Biology and clinical laboratories with crowded benches need a turning stand, a pipette carousel, that keeps six single-channel hand pipettes upright. Pipettes left lying down get contaminated, roll off the bench or are mixed up. The user works seated with gloves on, brings the wanted pipette to the front, and takes it with one hand without touching its neighbours. The stand is also carried, full, between bench and cabinet with one hand.

The pipettes weigh 75 to 130 g and have a body about 25 mm wide. They hang by a finger hook with a turned-down tip, up to 12 mm wide, that reaches 30 to 32 mm from the body. The nose is up to 220 mm below the hook. Tips are removed first.

The stand is wiped with mild cleaner and briefly with 70% ethanol, and is taken apart for washing without tools. It is not autoclaved. About 10,000 are wanted a year.

| Need | Target or limit |
|---|---|
| Space on the bench, empty | within a 210 mm circle |
| Height, to go under a shelf | 430 mm at most |
| Empty mass | 800 g at most |
| Nose above any part of the stand | 40 mm or more |
| Lean of a hanging pipette | 10° at most |
| Taking a pipette | 2 N and 25 mm of lift at most |
| Turning | endless both ways, 1.2 N at most at the places |
| Stays where it is turned to | also on a 5° slope |
| Standing without tipping | 10° empty; 5° with three neighbouring 130 g pipettes |
| Careless load | 15 N down on any place; 60 N up on the handle |
| Room temperature | 5 to 40 °C |
| Factory cost, with tools spread over three years | 15 euros at most |

**Design reasoning**

**What six hanging pipettes ask for**

1. **The load is small but one-sided.** Six pipettes weigh 0.78 kg, or 7.7 N. The hard case is three neighbours of 130 g. Their bodies hang about 88 mm from the axis, so their common centre is 2/3 × 88 = 59 mm out. With an empty stand of 725 g, the whole centre of mass moves 0.39 × 59 / 1.115 = 21 mm off the axis.

2. **The heights follow from the nose and the hand.** A 220 mm nose, 40 mm of air and about 14 mm of base below it need a hook rest at least 274 mm up. I put the crest at 288 mm. Above it come the guides beside the hook, a hand and the handle's top, which brings the stand to 388 mm.

**What turns, and what carries**

3. **Only the head turns.** A turntable under the whole stand would carry the full 1.5 kg and put its bearing in the spills. With the head on a fixed column, the bearing carries the head and the pipettes, 10 N or so, and the spring's 15.6 N, well above the bench.

4. **A steel spindle takes the lift and the bending; the plastic column props up the head.** A column that carried alone would pass the 60 N lift through plastic joints at base, head and handle, and the head would need screws or snaps that wear with washing. Instead, one 10 mm bar runs from a steel plate in the base to the handle. The plate lifts the base from below, so its three screws carry no lifting load. Unscrewing the handle frees everything above the base except the bar itself.

5. **Three feet, set far out.** Three feet cannot rock, but they tip over a line at half their radius. Feet at 86 mm put that line 43 mm out. The base disc, 80 mm in radius, runs 1 mm above the bench, so after about 1.5° of tilt its rim lands and moves the line outwards. A 110 x 2.5 mm steel plate puts 185 g about 11 mm above the bench.

**Holding a pipette with nothing but its weight**

6. **A saddle with a step, not a clip.** A 130 g pipette uses 1.3 N of the 2 N allowed, which leaves 0.7 N for a clip's grip. Gravity needs none of it. The floor climbs to a crest and drops 11 mm in a steep step, 30 mm behind the front face. The hook's tip falls behind the step and the body rests against the front. Two cheeks stop it sliding sideways.

7. **Six equal saddles on one hub.** Moulded as one piece, six saddles hollow from below and six arms hollow from above would trap the cores. Separate saddles need one mould, and each takes one screw from below. A 1.5 mm lip round each arm keeps spills out of the joint.

**A head that turns freely and stays put**

8. **Friction, not clicks.** A spring presses the head's two bush flanges onto steel washers. Its rate is about 1.7 N/mm and it is shortened from 23 to 14 mm, which gives 15.6 N. At a friction of 0.2 and a mean radius of 6.8 mm, the drag is 0.2 × 6.8 × 2 × 15.6 = 42 N mm, and 46 to 56 N mm with the weight of head and pipettes. That is 0.6 to 0.7 N at the saddles. On a 5° slope three neighbours pull with 3.8 × 59 × sin 5° = 20 N mm, so the head holds.

9. **Two plain bushes, 42 mm apart.** A 15 N push on a crest, 57 mm out, gives 855 N mm, or 20 N on each bush. Ball bearings would spend money on a head turned slowly by hand. Acetal on bright bar serves the cost limit, and the bar needs turning only at its ends.

10. **The handle cannot jam the head.** It stops metal to metal on the spindle's shoulder, with its foot 2 mm above the hub. From 5 to 40 °C about 255 mm of ABS grows more than the steel by 255 × 0.00007 × 35 = 0.6 mm. The rest of the gap is for moulding tolerances, and the spring follows.

**A handle for a gloved hand**

11. **A slim stem under a 56 mm cap.** The lower stem is 26 to 29 mm thick. Fingers beside it have about 83 mm between saddles and cap. The cap is a separate piece, because the stem must be cored from above. It is cemented over 2π × 25 × 3 = 470 mm², so 60 N gives 0.13 MPa.

**Making 10,000 a year**

- **Base, column, plug, hub, saddles, stem and cap:** injection-moulded white ABS, mostly 2 to 3 mm thick. The volume pays for moulds, and ABS is cheap and takes solvent cement. All draw straight: the column widens upwards so that its long core comes out, and a plug closes that end.
- **Bushes:** moulded acetal, one shape used twice.
- **Plate:** blanked and pierced from DC01 steel, then zinc plated.
- **Spindle:** sawn from bright 11SMnPb30 bar, ends turned and threaded, nickel plated.
- **Spring:** coiled from 1.2 mm stainless wire.
- **Bought:** M6 x 12 bolt and spring washer, two 10 x 16 x 1 washers, flanged M6 brass insert, nine equal 2.9 x 9.5 screws, three rubber feet.

**Order of assembly**

1. Hold the spindle in a collet and bolt the plate to it at 5 N m.
2. Push the spindle up through the base, screw the plate in and stick on the feet.
3. Lower the column, plug and first washer over the spindle.
4. Press both bushes into the hub and screw on the saddles.
5. Lower the head, second washer and spring.
6. Set the insert hot into the stem, cement the cap on, and screw the handle down by hand at about 1 N m.

**Check against the brief**

- **Space:** met; the toes lie within a 190 mm circle.
- **Height:** met, 388 mm.
- **Mass:** met, about 725 g by the weight of the pieces. The nominal 635 g in the specification is too low.
- **Nose clearance:** met. The nose is 68 mm up, and beyond a radius of 65 mm the base is at most 14 mm high, which leaves 53 mm. A lean of 10° brings the nose in to a radius of about 50 mm, where the base is 19 mm high, and still leaves 48 mm.
- **Lean:** to be tested with real hooks.
- **Taking a pipette:** lift met, as the channel behind the crest lies at most about 12 mm below it. The weight is 1.3 N; friction is to be tested. Bodies 25 mm wide hang 88 mm apart, which leaves 63 mm between neighbours; a trial with gloves must show whether that is enough, or the saddles must move outwards.
- **Turning and staying put:** endless, as there is no stop. The forces are met at a friction of 0.2, which is to be tested.
- **Standing, empty:** met. Tipping at 10° needs a centre of mass 43 / tan 10° = 244 mm up, and half the mass is steel centred about 80 mm up.
- **Standing, three neighbours:** met. Tipping at 5° needs a common centre about 255 mm up; I estimate it at 160 mm, so a foot lifts at about 8°.
- **15 N on a place:** met. The 2 mm floor, taken as a flat strip 24 mm long and 20 mm wide, sees 7 MPa, and ABS yields at about 40. The spindle sees 9 MPa in bending, or 13 from a saddle's outer edge, and its steel yields above 300. Pushed on a crest, the empty stand stays down: 15 × (57 − 43) = 210 N mm against 7.1 × 43 = 305. A push on a saddle's outer edge can lift a foot, until the disc's rim lands and holds: the push is then at most about 12 mm beyond the line from the rim's contact to a foot, 180 N mm against over 500.
- **60 N on the handle:** met. The stem's 1.5 mm web sees about 5.5 MPa without its ribs, and the plastic under the insert's flange 4.3 MPa with the spring's push, both far below the yield of ABS.
- **Washing without tools:** met for handle, spring, washers, head, plug and column. The base stays on its spindle, and the saddles stay screwed to the hub.
- **Cleaner and 70% ethanol:** not shown. Ethanol can craze strained ABS, and the bushes' press fit strains the hub by up to 0.1 / 13 = 0.8%. Assembled heads must be wiped repeatedly; if the seats craze, the fit must be eased.
- **Temperature:** growth met; the full tolerance stack is to be tested.
- **Cost:** not costed. Equal saddles, bushes and screws, plain bearings and bar machined only at its ends serve it. Prices for parts, assembly and tools, spread over 30,000 stands, must be set against the 15 euros before release.

These weak spots stay open. The saddle suits one family of hooks; longer ones will lean more, so the buyer must confirm the 30 to 32 mm. Nothing but weight holds a pipette against a knock, or a swing while the full stand is carried; if one comes off in a carrying trial, the step must be deepened. The saddles' cheeks and the hub behind its slots are about 5 mm thick in places and may show sink marks; they must be cored thinner if the moulder's first shots do. The plated steel must not stand in bleach, which the washing instructions must say.

design.py (build123d, millimetres) builds the pieces and their assembly, and ends with product, the parts list, where each made piece names the folder of its shop programs. Its other words: bodies: what moves as one, the first standing still; joins: how the copies of a body hold; joints: a tree, each at 0 in the pose drawn; holds_by: the pair that keeps a setting, or hand, or load; springs: their two ends; order: each copy with the way it comes from, and how far; show: about six seconds of the product at work; carries: the load of its use; yearly: how many are made in a year; spec: the ratings, loads, sizes and flows of such a product; turn: leaves its place by turning.

FILE: design.py
"""Six-place pipette carousel: a ballasted base with a steel spindle, a column, a turning head with six saddles, and a carrying handle."""
from math import radians, sin, tan

from build123d import *


# Mouldings. Curves are (radius, height) in the piece's own frame.
WALL, RIB = 2.2, 0.9
DRAFT, RIB_DRAFT, CORE_DRAFT = 1.5, 0.6, 1.1
ROOT_R, EDGE_R, SOFT_R = 0.6, 1, 1.5
FIT, LEAD_IN = 0.1, 0.5  # least play between mouldings, and their entry chamfers
CUTTER = 100  # reach of a cutting body

# Fasteners: ISO metric M6, and 2.9 mm thread-forming screws
THREAD, THREAD_CLEAR, TAP_DRILL, PITCH = 6, 6.6, 5, 1
SCREW_D, SCREW_L, SCREW_CLEAR, SCREW_HEAD_D = 2.9, 9.5, 3.4, 5.5
SCREW_PILOT, PILOT_L, BOSS_D = 2.35, 10, 6
BOLT_L, BOLT_AF, BOLT_HEAD = 12, 10, 4  # ISO 4017
LOCK_WASHER, THRUST_WASHER = (6.4, 12, 0.5), (10, 16, 1)  # DIN 137 and DIN 988: bore, outside, thickness
INSERT_D, INSERT_L, INSERT_HEAD_D, INSERT_HEAD = 8, 12.7, 9.5, 1.3  # flanged M6 insert at the size of its hole, without its 8.7 knurl

# Base
TOES, TOE_ANGLE = 3, -12
DISC_R, RIM_R, BENCH_GAP = 80, 2.5, 1
TOE_R, TOE_W, TOE_CORNER, BAND_SWEEP = 95, 33, 2.5, 118
NECK_R, NECK_H = 17.8, 56.5
BAND = [(TOE_R + 3, 6.5), (80, 9.5), (65, 13), (50, 18.3), (37, 25), (27, 34), (21, 43.5), (18.5, 51), (NECK_R, NECK_H)]
DISC = [(DISC_R + 3, 6.5), (60, 12.3), (45, 18), (30, 27)]
SOCKET_R, SOCKET_H, PEGS, PEG_D, PEG_H, PEG_AT = 15.4, 8, 4, 4, 3, 10.5  # keyed seat of the column
POST_R, BOSS_AT = 7.2, 40
FOOT_D, FOOT_H, FOOT_AT = 10, 6, 86
PLATE_D, PLATE_T, PLATE_SEAT = 110, 2.5, 11

# Column and its plug
COLUMN_H, COLUMN_R, WAIST, HAIRLINE = 154, 21.5, (20.2, 136), 0.3
SPIGOT_H = SOCKET_H - 0.5
PLUG_R, PLUG_H, PLUG_RIBS, PLUG_SEAT, LEDGE = 18.7, 17, 6, 12, 1.1

# Spindle of bright h9 bar, bearing and drag spring
SPINDLE_D, SPINDLE_L, SPINDLE_CHAMFER = 10, 282, 0.3
GUIDE_R, SNUG_R = SPINDLE_D / 2 + FIT, (SPINDLE_D + FIT) / 2  # bores in plug and handle, and in the base
TAP_DEPTH, DRILL_DEPTH, DRILL_POINT = 14, 18, 1.5
STUD_L, STUD_CHAMFER, RELIEF_D, RELIEF_W = 12, 0.7, 4.6, 2
RUNNING_PLAY, BUSH_PRESS = 0.25, 0.1
SEAT_D, BUSH_L, FLANGE_D, FLANGE_T = 13, 6, 20, 1.5
SPRING_WIRE, SPRING_D, SPRING_COILS, SPRING_FREE, SPRING_L = 1.2, 14, 5, 23, 14  # 15 N as fitted

# Hub, from the top of its arms
PLACES, PLACE_ANGLE = 6, -90
HUB_H = 55
SEAM = 0.8  # running gap over the column, wide enough for moulding tolerances
ARM_L, FLANK_ANGLE, SLOT_R, REVEAL = 60, 18.5, 5.7, 0.6
FLARE = [(COLUMN_R + 0.1, -HUB_H), (23.5, -49), (27.8, -40.5), (33, -33.3), (42, -24.3), (52, -17.3), (66, -12)]
DRUM_R, TUBE_R, POCKET_H = 19.8, 8.6, 47
SCREW_AT, TOWER_H, WELL_D = 50, 7, 6.4
LAP, LIP_H, HOOD_AT, HOOD_H = 1.1, 1.5, 15, 3.1  # lap joint of arm and saddle

# Saddle, from the hub's axis and the top of its arm
SKIRT = 15
ARCH = [(84.6, -SKIRT), (84, 0), (80, 13), (69.5, 23.5), (54.5, 27.5), (42, 24.3), (33, 17), (19.5, -3)]
# The crest ends in a steep step, 30 mm behind the outer face, which catches the finger hook
FLOOR = [(75.5, -SKIRT - 2), (75, -2), (72.5, 9.5), (66, 17.3), (57, 20.3), (49, 19.8), (46.3, 18.8), (45.3, 17), (44.7, 14.5), (42, 10.7), (36, 8.8), (24, 8)]
HEM = [(ARM_L + REVEAL, -11.2), (68, -9.5), (77, -10), (83.5, -12.4)]
RIM_ANGLE, BEVEL, FLANK_DRAFT, HEM_R = 16, 3.5, 1, 0.8
CHANNEL_OFFSET, CHANNEL_ANGLE, CHANNEL_DRAFT, CHANNEL_R = 1.5, 9.5, 3, 5.5
SADDLE_WALL = 2
CEILING = [(73.5, -SKIRT - 2), (73, -2), (70.6, 8.8), (65, 15.5), (57, 18.3), (50, 17.8), (48, 17), (46.8, 14), (42.5, 8.5), (36, 6.8), (24, 6)]
CORE = [(81.6, -SKIRT), (80.8, 1), (76.5, 13), (68, 20.8), (59, 23), (50, 20.3), (43, 14.5), (35, 10), (28, 5), (22.5, -3)]

# Handle
STEM_R, STEM_H, MOUTH_R = 13.1, 112.5, 25
STEM_GAP = 2  # over the hub, for the tolerances and the heat expansion of the mouldings below
STEM_BOSS_R, STEM_WEB, INSERT_PROUD = 7.5, 1.5, 0.3
STEM_RIBS, STEM_RIB, STEM_RIB_H = 4, 1.4, 10
CAP_R, CAP_SKIRT, CAP_EDGE, CAP_DOME, CAP_ROUND = 28, 3.5, 2.4, 6, 3
CAP_SEAT = 1.5
TRUMPET = [(14.3, 78.5), (14.5, 85.5), (15.5, 92.5), (18.5, 99.5), (22, 105), (MOUTH_R, STEM_H - CAP_SKIRT)]

# Heights above the bench
Z_SPINDLE = BENCH_GAP + PLATE_SEAT
Z_PLATE = Z_SPINDLE - PLATE_T
Z_BOLT = Z_PLATE - LOCK_WASHER[2]
Z_COLUMN = BENCH_GAP + NECK_H
Z_PLUG = Z_COLUMN + COLUMN_H - PLUG_SEAT
Z_TUBE = Z_PLUG + PLUG_H + THRUST_WASHER[2] + FLANGE_T
Z_HUB = Z_COLUMN + COLUMN_H + SEAM + HUB_H
Z_SPRING = Z_HUB + FLANGE_T + THRUST_WASHER[2]
Z_STEM = Z_HUB + STEM_GAP
Z_SHOULDER = Z_SPINDLE + SPINDLE_L


def lean(height, angle=RIB_DRAFT):
    """How far a drafted wall moves over its height."""
    return height * tan(radians(angle))


def parallel(points, distance):
    """Points of the curve that runs at a distance to the left of a spline."""
    if not distance:
        return points
    curve = Edge.make_spline([Vector(p) for p in points])
    return [tuple(curve @ (i / 16) + (curve % (i / 16)).rotate(Axis.Z, 90) * distance)[:2] for i in range(17)]


def outline(curve, *corners):
    """A face bounded by a spline, and by straight lines from its end through the corners to its start."""
    with BuildSketch() as face:
        with BuildLine():
            Spline(*curve)
            Polyline(curve[-1], *corners, curve[0])
        make_face()
    return face.sketch


def wedge(angle, length, apex=0):
    """A triangle that opens along +x by the angle to each side."""
    with BuildSketch() as face:
        Polygon((apex, 0), (length, -lean(length - apex, angle)), (length, lean(length - apex, angle)), align=None)
    return face.sketch


def pin(radius, height):
    """A round boss or core that widens upward by the draft."""
    with BuildPart() as cone:
        Cone(radius, radius + lean(height), height, align=(Align.CENTER, Align.CENTER, Align.MIN))
    return cone.part


def rib(length, height):
    """A rib along +x that thickens upward by the draft."""
    with BuildPart() as web:
        with BuildSketch(Plane.YZ):
            Polygon((-RIB / 2, 0), (RIB / 2, 0), (RIB / 2 + lean(height), height), (-RIB / 2 - lean(height), height), align=None)
        extrude(amount=length)
    return web.part


def curved_edges(part):
    """The edges round the largest revolved curve of a part, without its seam."""
    face = part.faces().filter_by(GeomType.REVOLUTION).sort_by(SortBy.AREA)[-1]
    return ShapeList(e for e in face.edges() if sum(e in f.edges() for f in part.faces()) == 2)


def base_form(inset):
    """The base as a solid: a three-pointed horn on a shallow dome."""
    band, disc = parallel(BAND, inset), parallel(DISC, inset)
    with BuildPart() as form:
        with BuildSketch(Plane.XZ):
            add(outline(band, (0, band[-1][1]), (0, 0), (band[0][0], 0)))
        revolve()
        with BuildSketch() as star:
            with PolarLocations(TOE_R / 2, TOES):
                Rectangle(TOE_R, TOE_W - 2 * inset)
            fillet(star.vertices().sort_by_distance((0, 0))[:TOES], BAND_SWEEP + inset)
            Circle(TOE_R - inset - 0.1, mode=Mode.INTERSECT)
            fillet(star.vertices().filter_by(lambda v: Vector(v).length > DISC_R and abs(v.Y) > 1), TOE_CORNER)
        extrude(amount=NECK_H + 1, taper=DRAFT, mode=Mode.INTERSECT)
        if not inset:
            fillet(curved_edges(form.part).filter_by_position(Axis.Z, 0, NECK_H - 1), SOFT_R)
        with BuildSketch(Plane.XZ) as dome:
            add(outline(disc, (0, disc[-1][1]), (0, 0), (disc[0][0], 0)))
            Polygon((0, 0), (DISC_R - inset, 0), (DISC_R - inset - lean(NECK_H, DRAFT), NECK_H), (0, NECK_H), align=None, mode=Mode.INTERSECT)
            fillet(dome.vertices().sort_by(Axis.X)[-2], max(RIM_R - inset, EDGE_R))
        revolve()
    return form.part


def make_base():
    floor = NECK_H - SOCKET_H
    with BuildPart() as room:  # the ribbed underside
        add(base_form(WALL))
        split(bisect_by=Plane.XY.offset(floor - WALL), keep=Keep.BOTTOM)
        with Locations((0, 0, PLATE_SEAT)):
            add(pin(POST_R, floor), mode=Mode.SUBTRACT)
            with PolarLocations(0, 2 * TOES):
                add(rib(DISC_R, floor), mode=Mode.SUBTRACT)
            with PolarLocations(BOSS_AT, TOES):
                add(pin(BOSS_D / 2, floor), mode=Mode.SUBTRACT)
        with Locations((0, 0, FOOT_H - BENCH_GAP)), PolarLocations(FOOT_AT, TOES):
            add(pin(FOOT_D / 2 + 0.5, FOOT_H), mode=Mode.SUBTRACT)
    with BuildPart() as base:
        add(base_form(0))
        add(room.part, mode=Mode.SUBTRACT)
        with Locations((0, 0, floor)):
            add(pin(SOCKET_R, SOCKET_H), mode=Mode.SUBTRACT)
        with BuildSketch(Plane.XY.offset(floor)):
            with PolarLocations(PEG_AT, PEGS, 180 / PEGS):
                Circle(PEG_D / 2 - 2 * FIT)
        extrude(amount=PEG_H, taper=DRAFT)
        with Locations((0, 0, floor)):  # the post guides the spindle at its upper end
            add(pin(SNUG_R, floor), rotation=(180, 0, 0), mode=Mode.SUBTRACT)
        with BuildSketch(Plane.XY.offset(PLATE_SEAT)):
            with PolarLocations(BOSS_AT, TOES):
                Circle(SCREW_PILOT / 2)
        extrude(amount=PILOT_L, taper=RIB_DRAFT, mode=Mode.SUBTRACT)
    return base.part


def make_plate():
    with BuildPart() as plate:
        with BuildSketch():
            Circle(PLATE_D / 2)
            Circle(THREAD_CLEAR / 2, mode=Mode.SUBTRACT)
            with PolarLocations(BOSS_AT, TOES):
                Circle(SCREW_CLEAR / 2, mode=Mode.SUBTRACT)
        extrude(amount=PLATE_T)
    return plate.part


def make_column():
    spigot, end, ledge, bore, hole = SOCKET_R - FIT, -SPIGOT_H, COLUMN_H - PLUG_SEAT, PLUG_R + FIT, SPINDLE_D / 2 + 1
    mouth = bore + lean(PLUG_SEAT)
    with BuildPart() as column:
        with BuildSketch(Plane.XZ) as section:
            with BuildLine():
                side = Line((NECK_R, HAIRLINE), WAIST)
                TangentArc(WAIST, (COLUMN_R, COLUMN_H), tangent=side % 1)
                Polyline((COLUMN_R, COLUMN_H), (mouth, COLUMN_H), (bore, ledge), (bore - LEDGE, ledge),
                         (bore - LEDGE - lean(ledge, CORE_DRAFT), 2 * WALL), (spigot - WALL + lean(SOCKET_H), 0), (spigot - WALL, end + WALL),
                         (hole, end + WALL), (hole, end), (spigot, end), (spigot + lean(SOCKET_H), 0),
                         (NECK_R - HAIRLINE, 0), (NECK_R, HAIRLINE))
            make_face()
            chamfer([section.vertices().sort_by_distance(corner)[0] for corner in ((mouth, COLUMN_H), (spigot, end))], LEAD_IN)
        revolve()
        with PolarLocations(PEG_AT, PEGS, 180 / PEGS):
            Hole(PEG_D / 2)
    return column.part


def make_plug():
    """Closes the column's wide end, from which its core is drawn, centres it on the spindle and bears the head"""
    with BuildPart() as room:
        with BuildSketch():
            Circle(PLUG_R - WALL)
        extrude(amount=PLUG_H - WALL, taper=RIB_DRAFT)
        add(pin(SPINDLE_D / 2 + WALL, PLUG_H), mode=Mode.SUBTRACT)
        with PolarLocations(0, PLUG_RIBS):
            add(rib(PLUG_R, PLUG_H), mode=Mode.SUBTRACT)
    with BuildPart() as plug:
        add(pin(PLUG_R, PLUG_H))
        add(room.part, mode=Mode.SUBTRACT)
        with Locations((0, 0, PLUG_H)):
            add(pin(GUIDE_R, PLUG_H), rotation=(180, 0, 0), mode=Mode.SUBTRACT)
        chamfer(plug.faces().sort_by(Axis.Z)[0].edges().sort_by_distance((0, 0, 0))[0], LEAD_IN)
    return plug.part


def make_spindle():
    """One bar from the ballast plate to the handle: tapped M6 below, with an M6 stud above"""
    r, thread, root, top = SPINDLE_D / 2, THREAD / 2, RELIEF_D / 2, SPINDLE_L + STUD_L
    with BuildPart() as spindle:
        with BuildSketch(Plane.XZ):
            Polygon((thread, 0), (r - SPINDLE_CHAMFER, 0), (r, SPINDLE_CHAMFER), (r, SPINDLE_L - LEAD_IN), (r - LEAD_IN, SPINDLE_L),
                    (root, SPINDLE_L), (root, SPINDLE_L + RELIEF_W), (thread, SPINDLE_L + RELIEF_W), (thread, top - STUD_CHAMFER),
                    (thread - STUD_CHAMFER, top), (0, top), (0, DRILL_DEPTH + DRILL_POINT), (TAP_DRILL / 2, DRILL_DEPTH),
                    (TAP_DRILL / 2, TAP_DEPTH), (thread, TAP_DEPTH), align=None)
        revolve()
    return spindle.part


def make_bush():
    """Pressed into the hub up to its flange, which runs on a thrust washer"""
    with BuildPart() as bush:
        with BuildSketch():
            Circle(FLANGE_D / 2)
        extrude(amount=-FLANGE_T)
        with BuildSketch():
            Circle((SEAT_D + BUSH_PRESS) / 2)
        extrude(amount=BUSH_L)
        Hole((SPINDLE_D + RUNNING_PLAY) / 2)
        chamfer(bush.faces().sort_by(Axis.Z)[-1].edges() + bush.faces().sort_by(Axis.Z)[0].inner_wires().edges(), LEAD_IN)
    return bush.part


def flare(inset):
    """The trumpet that the arms' undersides lie on."""
    curve = parallel(FLARE, inset)
    with BuildPart() as trumpet:
        with BuildSketch(Plane.XZ.rotated((0, 0, 180 / PLACES))):
            add(outline(curve, (curve[-1][0], TOWER_H), (0, TOWER_H), (0, curve[0][1])))
        revolve()
    return trumpet.part


def arm_plan(inset):
    """An arm seen from above, drawn in by the inset."""
    with BuildSketch() as plan:
        add(wedge(FLANK_ANGLE, ARM_L - inset, inset / sin(radians(FLANK_ANGLE))))
        split(bisect_by=Plane.YZ.offset(HOOD_AT + inset))
    return plan.sketch


def arm_pocket(skin):
    """Cores an arm from above. Its low end opens into the drum, so that it drains at the column's seam"""
    with BuildPart() as pocket:
        with BuildSketch(Plane.XY.offset(LIP_H)):
            add(arm_plan(WALL))
        extrude(amount=-LIP_H - POCKET_H, taper=RIB_DRAFT)
        add(flare(skin), mode=Mode.INTERSECT)
    return pocket.part


def make_hub():
    """A flared star. Each arm has a screw tower, and a lip all round that locates its saddle and keeps spills out"""
    tube, pocket = Z_TUBE - Z_HUB, arm_pocket(WALL)
    with BuildSketch() as slot:
        add(wedge(180 / PLACES - FLANK_ANGLE, 2 * ARM_L))
        fillet(slot.vertices().sort_by(Axis.X)[0], SLOT_R)
    with BuildPart() as tower:
        with Locations(Pos(SCREW_AT, 0, TOWER_H) * Rot(180, 0, 90)):
            add(pin(WELL_D / 2 + SADDLE_WALL, HUB_H))
        add(flare(WALL / 2), mode=Mode.INTERSECT)
    with BuildPart() as hub:
        with BuildSketch() as star:
            RegularPolygon(ARM_L, PLACES, major_radius=False, rotation=180 / PLACES)
            with PolarLocations(0, PLACES, 180 / PLACES):
                add(slot.sketch, mode=Mode.SUBTRACT)
            fillet(star.vertices().filter_by(lambda v: Vector(v).length > ARM_L), SOFT_R)
        extrude(amount=-HUB_H - 1, taper=RIB_DRAFT)
        add(flare(0), mode=Mode.INTERSECT)
        fillet(curved_edges(hub.part).filter_by_position(Axis.Z, 0.5 - HUB_H, 0), EDGE_R)
        chamfer(hub.faces().sort_by(Axis.Z)[-1].edges(), REVEAL)
        with BuildSketch():
            with PolarLocations(0, PLACES):
                add(arm_plan(LAP + FIT))
        extrude(amount=LIP_H, taper=FLANK_DRAFT)
        with PolarLocations(0, PLACES):
            add(pocket, mode=Mode.SUBTRACT)
            add(tower.part)
        with Locations((0, 0, TOWER_H - WALL)), PolarLocations(SCREW_AT, PLACES):
            add(pin(WELL_D / 2, HUB_H), rotation=(180, 0, 0), mode=Mode.SUBTRACT)
            Hole(SCREW_CLEAR / 2)
        with BuildPart(mode=Mode.SUBTRACT):  # the drum is cored from below, round a ribbed bearing tube
            with BuildSketch(Plane.XY.offset(-HUB_H)):
                Circle(DRUM_R)
            extrude(amount=HUB_H - WALL, taper=RIB_DRAFT)
            with Locations((0, 0, tube)):
                add(pin(TUBE_R, -tube), mode=Mode.SUBTRACT)
                with PolarLocations(0, PLACES // 2, 180 / PLACES):
                    add(rib(DRUM_R, -tube), mode=Mode.SUBTRACT)
        with BuildSketch(Plane.XZ):
            r = SEAT_D / 2
            Polygon((0, 0), (0, tube), (r, tube), (r, tube + BUSH_L), (r - lean(-tube / 2 - BUSH_L, DRAFT), tube / 2), (r, -BUSH_L), (r, 0), align=None)
        revolve(mode=Mode.SUBTRACT)
    return hub.part


def arch(curve):
    """A saddle's side view under a curve."""
    return outline(curve, (curve[-1][0], curve[0][1]))


def flank_plane(side, angle, draft=0, inset=0):
    """An upright plane at an angle to the saddle's middle, leaning in by the draft."""
    return Plane(Rot(Z=side * angle) * Pos(Y=-side * inset) * Rot(X=90 + side * draft))


def channel(floor, inset):
    """The room for the finger hook: over the crest, between the cheeks."""
    with BuildPart() as room:
        with BuildSketch(Plane.XZ.offset(-CUTTER / 2)):
            add(outline(floor, (floor[-1][0], CUTTER / 2), (CUTTER, CUTTER / 2), (CUTTER, floor[0][1])))
        extrude(amount=CUTTER)
        for side in (1, -1):
            cheek = flank_plane(side, CHANNEL_ANGLE, -CHANNEL_DRAFT, -CHANNEL_OFFSET - inset)
            split(bisect_by=cheek, keep=Keep.TOP if side > 0 else Keep.BOTTOM)
        fillet(room.edges().filter_by(GeomType.LINE, reverse=True), CHANNEL_R + inset)
    return room.part


def underside():
    """All below the saddle's lower edge: the notch for the arm, and the arched hem of the skirt."""
    with BuildPart() as below:
        with BuildSketch(Plane.XZ.offset(-CUTTER)):
            add(outline(HEM, (2 * CUTTER, HEM[-1][1]), (2 * CUTTER, -CUTTER), (-CUTTER, -CUTTER), (-CUTTER, 0), (ARM_L + REVEAL / 2, 0)))
        extrude(amount=2 * CUTTER)
    return below.part


def saddle_hollow():
    with BuildPart() as hollow:
        with BuildSketch(flank_plane(-1, 180 / PLACES)):
            add(arch(CORE))
        revolve(revolution_arc=360 / PLACES)
        for side in (1, -1):
            split(bisect_by=flank_plane(side, FLANK_ANGLE, FLANK_DRAFT, SADDLE_WALL), keep=Keep.TOP if side > 0 else Keep.BOTTOM)
        add(channel(CEILING, SADDLE_WALL), mode=Mode.SUBTRACT)
        with Locations((SCREW_AT, 0, TOWER_H)):
            add(pin(BOSS_D / 2, SKIRT), mode=Mode.SUBTRACT)
    return hollow.part


def make_saddle():
    """A sector of an arched ring, with bevelled flanks and a channel over its crest."""
    with BuildPart() as saddle:
        with BuildSketch(flank_plane(-1, RIM_ANGLE)):
            add(arch(ARCH))
        revolve(revolution_arc=2 * RIM_ANGLE)
        for side in (1, -1):
            with BuildSketch(flank_plane(side, RIM_ANGLE)):
                add(arch(ARCH))
            with BuildSketch(flank_plane(side, FLANK_ANGLE, FLANK_DRAFT)):
                add(arch(parallel(ARCH, BEVEL)))
            loft(ruled=True)
        fillet(saddle.edges().sort_by(SortBy.LENGTH)[-4:], 2 * EDGE_R)
        add(channel(FLOOR, 0), mode=Mode.SUBTRACT)
        fillet([e for e in saddle.edges(Select.NEW) if e.center().Z > 0], EDGE_R)
        add(underside(), mode=Mode.SUBTRACT)
        fillet(saddle.faces().filter_by(GeomType.EXTRUSION).sort_by(Axis.Z)[0].edges().filter_by_position(Axis.X, ARM_L + 1, CUTTER), HEM_R)
        with BuildSketch():  # a low hood over the inner end of the arm's pocket
            add(arm_plan(0))
            split(bisect_by=Plane.YZ.offset(2 * HOOD_AT), keep=Keep.BOTTOM)
        extrude(amount=HOOD_H, taper=FLANK_DRAFT)
        add(saddle_hollow(), mode=Mode.SUBTRACT)
        extrude(arm_plan(LAP), amount=LIP_H + FIT, taper=FLANK_DRAFT, mode=Mode.SUBTRACT)  # rebate for the arm's lip
        with BuildSketch(Plane.XY.offset(TOWER_H)):
            with Locations((SCREW_AT, 0)):
                Circle(SCREW_PILOT / 2)
        extrude(amount=PILOT_L, taper=RIB_DRAFT, mode=Mode.SUBTRACT)
    return saddle.part


def make_stem():
    """Its boss presses the spring and slips over the spindle. The insert is melted in from above, down to its flange,
    and stands through the boss to land on the spindle's shoulder"""
    seat, shoulder, inside = Z_SPRING + SPRING_L - Z_STEM, Z_SHOULDER - Z_STEM, parallel(TRUMPET, WALL)[:-1]
    web, ceiling, top = shoulder - STEM_WEB, shoulder + INSERT_PROUD, shoulder + INSERT_L - INSERT_HEAD
    skirt, socket = STEM_R - WALL + lean(shoulder), GUIDE_R + lean(shoulder - seat)
    with BuildPart() as stem:
        with BuildSketch(Plane.XZ) as section:
            with BuildLine():
                Spline(*TRUMPET)
                Polyline(TRUMPET[-1], (MOUTH_R - lean(CAP_SKIRT, DRAFT), STEM_H), (inside[-1][0] + lean(CAP_SKIRT, DRAFT), STEM_H), inside[-1])
                Spline(*inside)
                Polyline(inside[0], (inside[0][0] - lean(inside[0][1] - shoulder, CORE_DRAFT), shoulder), (STEM_BOSS_R + lean(INSERT_L), shoulder),
                         (STEM_BOSS_R, top), (INSERT_D / 2 + lean(top - ceiling), top), (INSERT_D / 2, ceiling), (GUIDE_R, ceiling), (socket, seat),
                         (STEM_BOSS_R, seat), (STEM_BOSS_R + lean(INSERT_L), web), (skirt - lean(web), web), (skirt, 0), (STEM_R, 0), TRUMPET[0])
            make_face()
            fillet(section.vertices().filter_by_position(Axis.Y, web, shoulder), ROOT_R)
        revolve()
        with BuildSketch(Plane.XY.offset(web + STEM_WEB / 2)):  # ribs from the boss to the wall
            with PolarLocations((STEM_BOSS_R + STEM_R - WALL) / 2, STEM_RIBS, 180 / STEM_RIBS):
                Rectangle(STEM_R - STEM_BOSS_R, STEM_RIB)
        extrude(amount=STEM_RIB_H, taper=RIB_DRAFT)
    return stem.part


def make_cap():
    """From the stem's top face. Its skirt is cemented all round the stem's tapered rim"""
    bore = MOUTH_R + FIT / 2
    shoulder, eaves = (CAP_R - lean(CAP_SKIRT + CAP_EDGE, DRAFT), CAP_EDGE), (MOUTH_R - WALL, CAP_EDGE - CAP_SEAT)
    with BuildPart() as cap:
        with BuildSketch(Plane.XZ) as section:
            with BuildLine():
                TangentArc((0, CAP_DOME), shoulder, tangent=(1, 0))
                TangentArc((0, CAP_DOME - WALL), eaves, tangent=(1, 0))
                Line((0, CAP_DOME), (0, CAP_DOME - WALL))
                Polyline(eaves, (MOUTH_R - CAP_SEAT, 0), (bore - lean(CAP_SKIRT, DRAFT), 0), (bore, -CAP_SKIRT), (CAP_R, -CAP_SKIRT), shoulder)
            make_face()
            fillet(section.vertices().sort_by_distance(shoulder)[0], CAP_ROUND)
            fillet(section.vertices().sort_by(Axis.X)[-1], SOFT_R)
            chamfer(section.vertices().sort_by_distance((bore, -CAP_SKIRT))[0], LEAD_IN)
        revolve()
    return cap.part


def make_ring(bore, outside, height):
    with BuildPart() as ring:
        with BuildSketch():
            Circle(outside / 2)
            Circle(bore / 2, mode=Mode.SUBTRACT)
        extrude(amount=height)
    return ring.part


def make_thrust_washer():
    """DIN 988 shim, with its bore at the middle of D12."""
    bore, outside, thickness = THRUST_WASHER
    return make_ring(bore + FIT, outside, thickness)


def make_spring():
    """Holds the head, plug and column down on the base, and brakes the head"""
    return make_ring(SPRING_D - 2 * SPRING_WIRE, SPRING_D, SPRING_L)


def make_screw():
    with BuildPart() as screw:
        with BuildSketch(Plane.XZ):
            Polygon((0, -SCREW_L), (0.3, -SCREW_L), (SCREW_D / 2, 2.3 - SCREW_L), (SCREW_D / 2, 0), (SCREW_HEAD_D / 2, 0), (SCREW_HEAD_D / 2, 1.4), (1.8, 2.4), (0, 2.4), align=None)
        revolve()
    return screw.part


def make_bolt():
    with BuildPart() as bolt:
        with BuildSketch():
            RegularPolygon(BOLT_AF / 2, 6, major_radius=False)
        extrude(amount=BOLT_HEAD)
        Cylinder(THREAD / 2, BOLT_L, align=(Align.CENTER, Align.CENTER, Align.MAX))
    return bolt.part


def make_insert():
    with BuildPart() as insert:
        add(make_ring(THREAD, INSERT_D, INSERT_L))
        with Locations((0, 0, INSERT_L - INSERT_HEAD)):
            add(make_ring(THREAD, INSERT_HEAD_D, INSERT_HEAD))
    return insert.part


def make_foot():
    with BuildPart() as foot:
        Cone(0.42 * FOOT_D, FOOT_D / 2, FOOT_H, align=(Align.CENTER, Align.CENTER, Align.MAX))
    return foot.part


if __name__ == "__main__":
    stand, head, flip = Rot(Z=TOE_ANGLE), Rot(Z=PLACE_ANGLE), Rot(X=180)
    saddle, bush, screw, foot, washer = make_saddle(), make_bush(), make_screw(), make_foot(), make_thrust_washer()
    assembly = Compound(children=[
        stand * Pos(Z=BENCH_GAP) * make_base(),  # Base-1
        stand * Pos(Z=Z_PLATE) * make_plate(),  # Ballast plate-1
        *[stand * Pos(Z=Z_PLATE) * p * flip * screw for p in PolarLocations(BOSS_AT, TOES)],  # Plate screw
        *[stand * Pos(Z=FOOT_H) * p * foot for p in PolarLocations(FOOT_AT, TOES)],  # Foot
        stand * Pos(Z=Z_COLUMN) * make_column(),  # Column-1
        stand * Pos(Z=Z_PLUG) * make_plug(),  # Column plug-1
        Pos(Z=Z_SPINDLE) * make_spindle(),  # Spindle-1
        Pos(Z=Z_BOLT) * make_ring(*LOCK_WASHER),  # Lock washer-1
        Pos(Z=Z_BOLT) * flip * make_bolt(),  # Spindle bolt-1
        Pos(Z=Z_PLUG + PLUG_H) * washer,  # Thrust washer-1
        head * Pos(Z=Z_HUB) * make_hub(),  # Hub-1
        Pos(Z=Z_TUBE) * bush,  # Bush-1
        Pos(Z=Z_HUB) * flip * bush,  # Bush-2
        *[head * Pos(Z=Z_HUB) * p * saddle for p in PolarLocations(0, PLACES)],  # Saddle
        *[head * Pos(Z=Z_HUB + TOWER_H - WALL) * p * flip * screw for p in PolarLocations(SCREW_AT, PLACES)],  # Saddle screw
        Pos(Z=Z_HUB + FLANGE_T) * washer,  # Thrust washer-2
        Pos(Z=Z_SPRING) * make_spring(),  # Spring-1
        Pos(Z=Z_STEM) * make_stem(),  # Handle stem-1
        Pos(Z=Z_SHOULDER) * make_insert(),  # Insert-1
        Pos(Z=Z_STEM + STEM_H) * make_cap(),  # Handle cap-1
    ])

WHITE = {"material": "ABS", "finish": "white plastic"}
SADDLES = [f"Saddle-{i + 1}" for i in range(PLACES)]
SADDLE_SCREWS = [f"Saddle screw-{i + 1}" for i in range(PLACES)]
CREST = [0, -FLOOR[4][0], Z_HUB + FLOOR[4][1]]
CHEEK = [20, -80, Z_HUB]
UP, DOWN, STEP = [0, 0, 1], [0, 0, -1], 360 / PLACES
TURN = {"joint": "turn", "from": 0, "to": STEP, "grip": "Saddle-1", "at": CHEEK, "hold": "Base-1", "source": "worked"}
DRAG = ["Spring-1", ["Bush-1", "Thrust washer-1"], ["Bush-2", "Thrust washer-2"], ["Bush-1", "Spindle-1"], ["Bush-2", "Spindle-1"]]

product = {
    "name": "Six-place pipette carousel",
    "yearly": 10000,
    "pieces": {
        "Base": {"folder": "base", **WHITE},
        "Column": {"folder": "column", **WHITE},
        "Column plug": {"folder": "column_plug", **WHITE},
        "Hub": {"folder": "hub", **WHITE},
        "Saddle": {"folder": "saddle", **WHITE},
        "Handle stem": {"folder": "handle_stem", **WHITE},
        "Handle cap": {"folder": "handle_cap", **WHITE},
        "Bush": {"folder": "bush", "material": "acetal (POM)", "finish": "white plastic"},
        "Ballast plate": {"folder": "ballast_plate", "material": "steel DC01", "finish": "zinc steel"},
        "Spindle": {"folder": "spindle", "material": "free-cutting steel 11SMnPb30", "finish": "nickel", "threads": [
            {"male": True, "d": THREAD, "pitch": PITCH, "from": [0, 0, SPINDLE_L + RELIEF_W], "to": [0, 0, SPINDLE_L + STUD_L]},
            {"male": False, "d": THREAD, "pitch": PITCH, "from": [0, 0, 0], "to": [0, 0, TAP_DEPTH]}]},
        "Spring": {"folder": "spring", "material": "stainless steel 304", "finish": "stainless steel"},
        "Spindle bolt": {"bought": f"ISO4017 M{THREAD}x{BOLT_L}"},
        "Lock washer": {"bought": f"DIN137 M{THREAD}", "finish": "zinc steel"},
        "Thrust washer": {"bought": "shim washer DIN 988 {}x{}x{}".format(*THRUST_WASHER), "material": "stainless steel 304", "finish": "stainless steel"},
        "Insert": {"bought": f"flanged heat-set insert M{THREAD} x {INSERT_L}", "material": "brass C360", "finish": "brass", "threads": [
            {"male": False, "d": THREAD, "pitch": PITCH, "from": [0, 0, 0], "to": [0, 0, INSERT_L]}]},
        "Plate screw": {"bought": f"TAPPING {SCREW_D}x{SCREW_L}"},
        "Saddle screw": {"bought": f"TAPPING {SCREW_D}x{SCREW_L}"},
        "Foot": {"bought": f"FOOT {FOOT_D}x{FOOT_H}", "finish": "white rubber"},
    },
    "bodies": {"stand": ["Base-1"], "head": ["Hub-1", "Bush-1", "Bush-2", *SADDLES, *SADDLE_SCREWS]},
    "joins": [
        ["Bush-1", "Hub-1", "press"], ["Bush-2", "Hub-1", "press"],
        ["Insert-1", "Handle stem-1", "press"],  # knurled and set in hot
        ["Handle cap-1", "Handle stem-1", "glue"],  # solvent cement
        *[[f"Foot-{i + 1}", "Base-1", "glue"] for i in range(TOES)],  # self-adhesive
    ],
    "joints": [{"name": "turn", "type": "hinge", "on": "stand", "moves": "head", "at": [0, 0, Z_TUBE], "axis": UP, "holds_by": ["Thrust washer-2", "Bush-2"]}],
    "springs": [{"copy": "Spring-1", "from": ["stand", [0, 0, Z_SPRING]], "to": ["stand", [0, 0, Z_SPRING + SPRING_L]]}],
    "order": [  # the spindle is held in a collet while its bolt is tightened to 5 N m; the handle goes on and off by hand, at about 1 N m
        {"put": ["Base-1"]},
        {"group": "shaft", "steps": [
            {"put": ["Spindle-1"]},
            {"put": ["Ballast plate-1"], "from": DOWN, "travel": 15},
            {"put": ["Lock washer-1"], "from": DOWN, "travel": 15},
            {"put": ["Spindle bolt-1"], "from": DOWN, "travel": 20}]},
        {"put": ["@shaft"], "from": DOWN, "travel": SPINDLE_L + 35},
        {"put": [f"Plate screw-{i + 1}" for i in range(TOES)], "from": DOWN, "travel": 25},
        {"put": [f"Foot-{i + 1}" for i in range(TOES)], "from": DOWN, "travel": 15},
        {"put": ["Column-1"], "from": UP, "travel": SPINDLE_L},
        {"put": ["Column plug-1"], "from": UP, "travel": 115},
        {"put": ["Thrust washer-1"], "from": UP, "travel": 100},
        {"group": "head", "steps": [
            {"put": ["Hub-1"]},
            {"put": ["Bush-1"], "from": DOWN, "travel": 20},
            {"put": ["Bush-2"], "from": UP, "travel": 20},
            {"put": SADDLES, "from": UP, "travel": 30},
            {"put": SADDLE_SCREWS, "from": DOWN, "travel": 75}]},
        {"put": ["@head"], "from": UP, "travel": 100},
        {"put": ["Thrust washer-2"], "from": UP, "travel": 45},
        {"put": ["Spring-1"], "from": UP, "travel": 45},
        {"group": "handle", "steps": [
            {"put": ["Handle stem-1"]},
            {"put": ["Insert-1"], "from": UP, "travel": 100},
            {"put": ["Handle cap-1"], "from": UP, "travel": 15}]},
        {"put": ["@handle"], "from": UP, "travel": 45},
    ],
    "show": [
        {"move": {"turn": STEP}, "seconds": 1},
        {"move": {"turn": 2 * STEP}, "seconds": 1},
        {"move": {"turn": 360}, "seconds": 2.5},
        {"move": {"turn": 360 - STEP}, "seconds": 1.5},
    ],
    "carries": [{"on": SADDLES, "newtons": 8}],  # six pipettes of 130 g
    "spec": {
        "size": [None, None, Z_STEM + STEM_H + CAP_DOME],
        "grams": 635,
        "mates": [],  # the saddles take a pipette's finger hook, which has no standard
        "wetted": [],
        "meets": ["water", "ethanol"],
        "range_c": [5, 40],
        "loads": [
            {"on": "Saddle-1", "newtons": 15, "way": DOWN, "at": CREST},
            {"on": "Handle stem-1", "newtons": 60, "way": UP},
            {"on": "Handle cap-1", "newtons": 60, "way": UP},
        ],
        "acts": [
            {"act": "hang pipette", "mate": "pipette", "hold": "Base-1", "at": CREST, "by": ["weight"],
             "curve": [[0, 1.3], [17, 1.3], [18, 0]], "source": "worked"},
            {"act": "turn the empty head one place", **TURN, "by": DRAG, "curve": [[0, 0], [1, 0.65], [3, 0.55], [STEP, 0.55]]},
            {"act": "turn the full head one place", **TURN, "by": [*DRAG, "weight of six pipettes"], "curve": [[0, 0], [1, 0.8], [3, 0.7], [STEP, 0.7]]},
            {"act": "take pipette", "mate": "pipette", "hold": "Base-1", "at": CREST, "by": ["weight"],
             "curve": [[0, 0], [1, 1.3], [18, 1.3]], "source": "worked"},
            {"act": "lift", "mate": "bench", "grip": "Handle stem-1", "at": [0, 0, Z_STEM + TRUMPET[2][1]],
             "curve": [[0, 0], [1, 7.1], [50, 7.1]], "source": "worked"},
        ],
    },
}
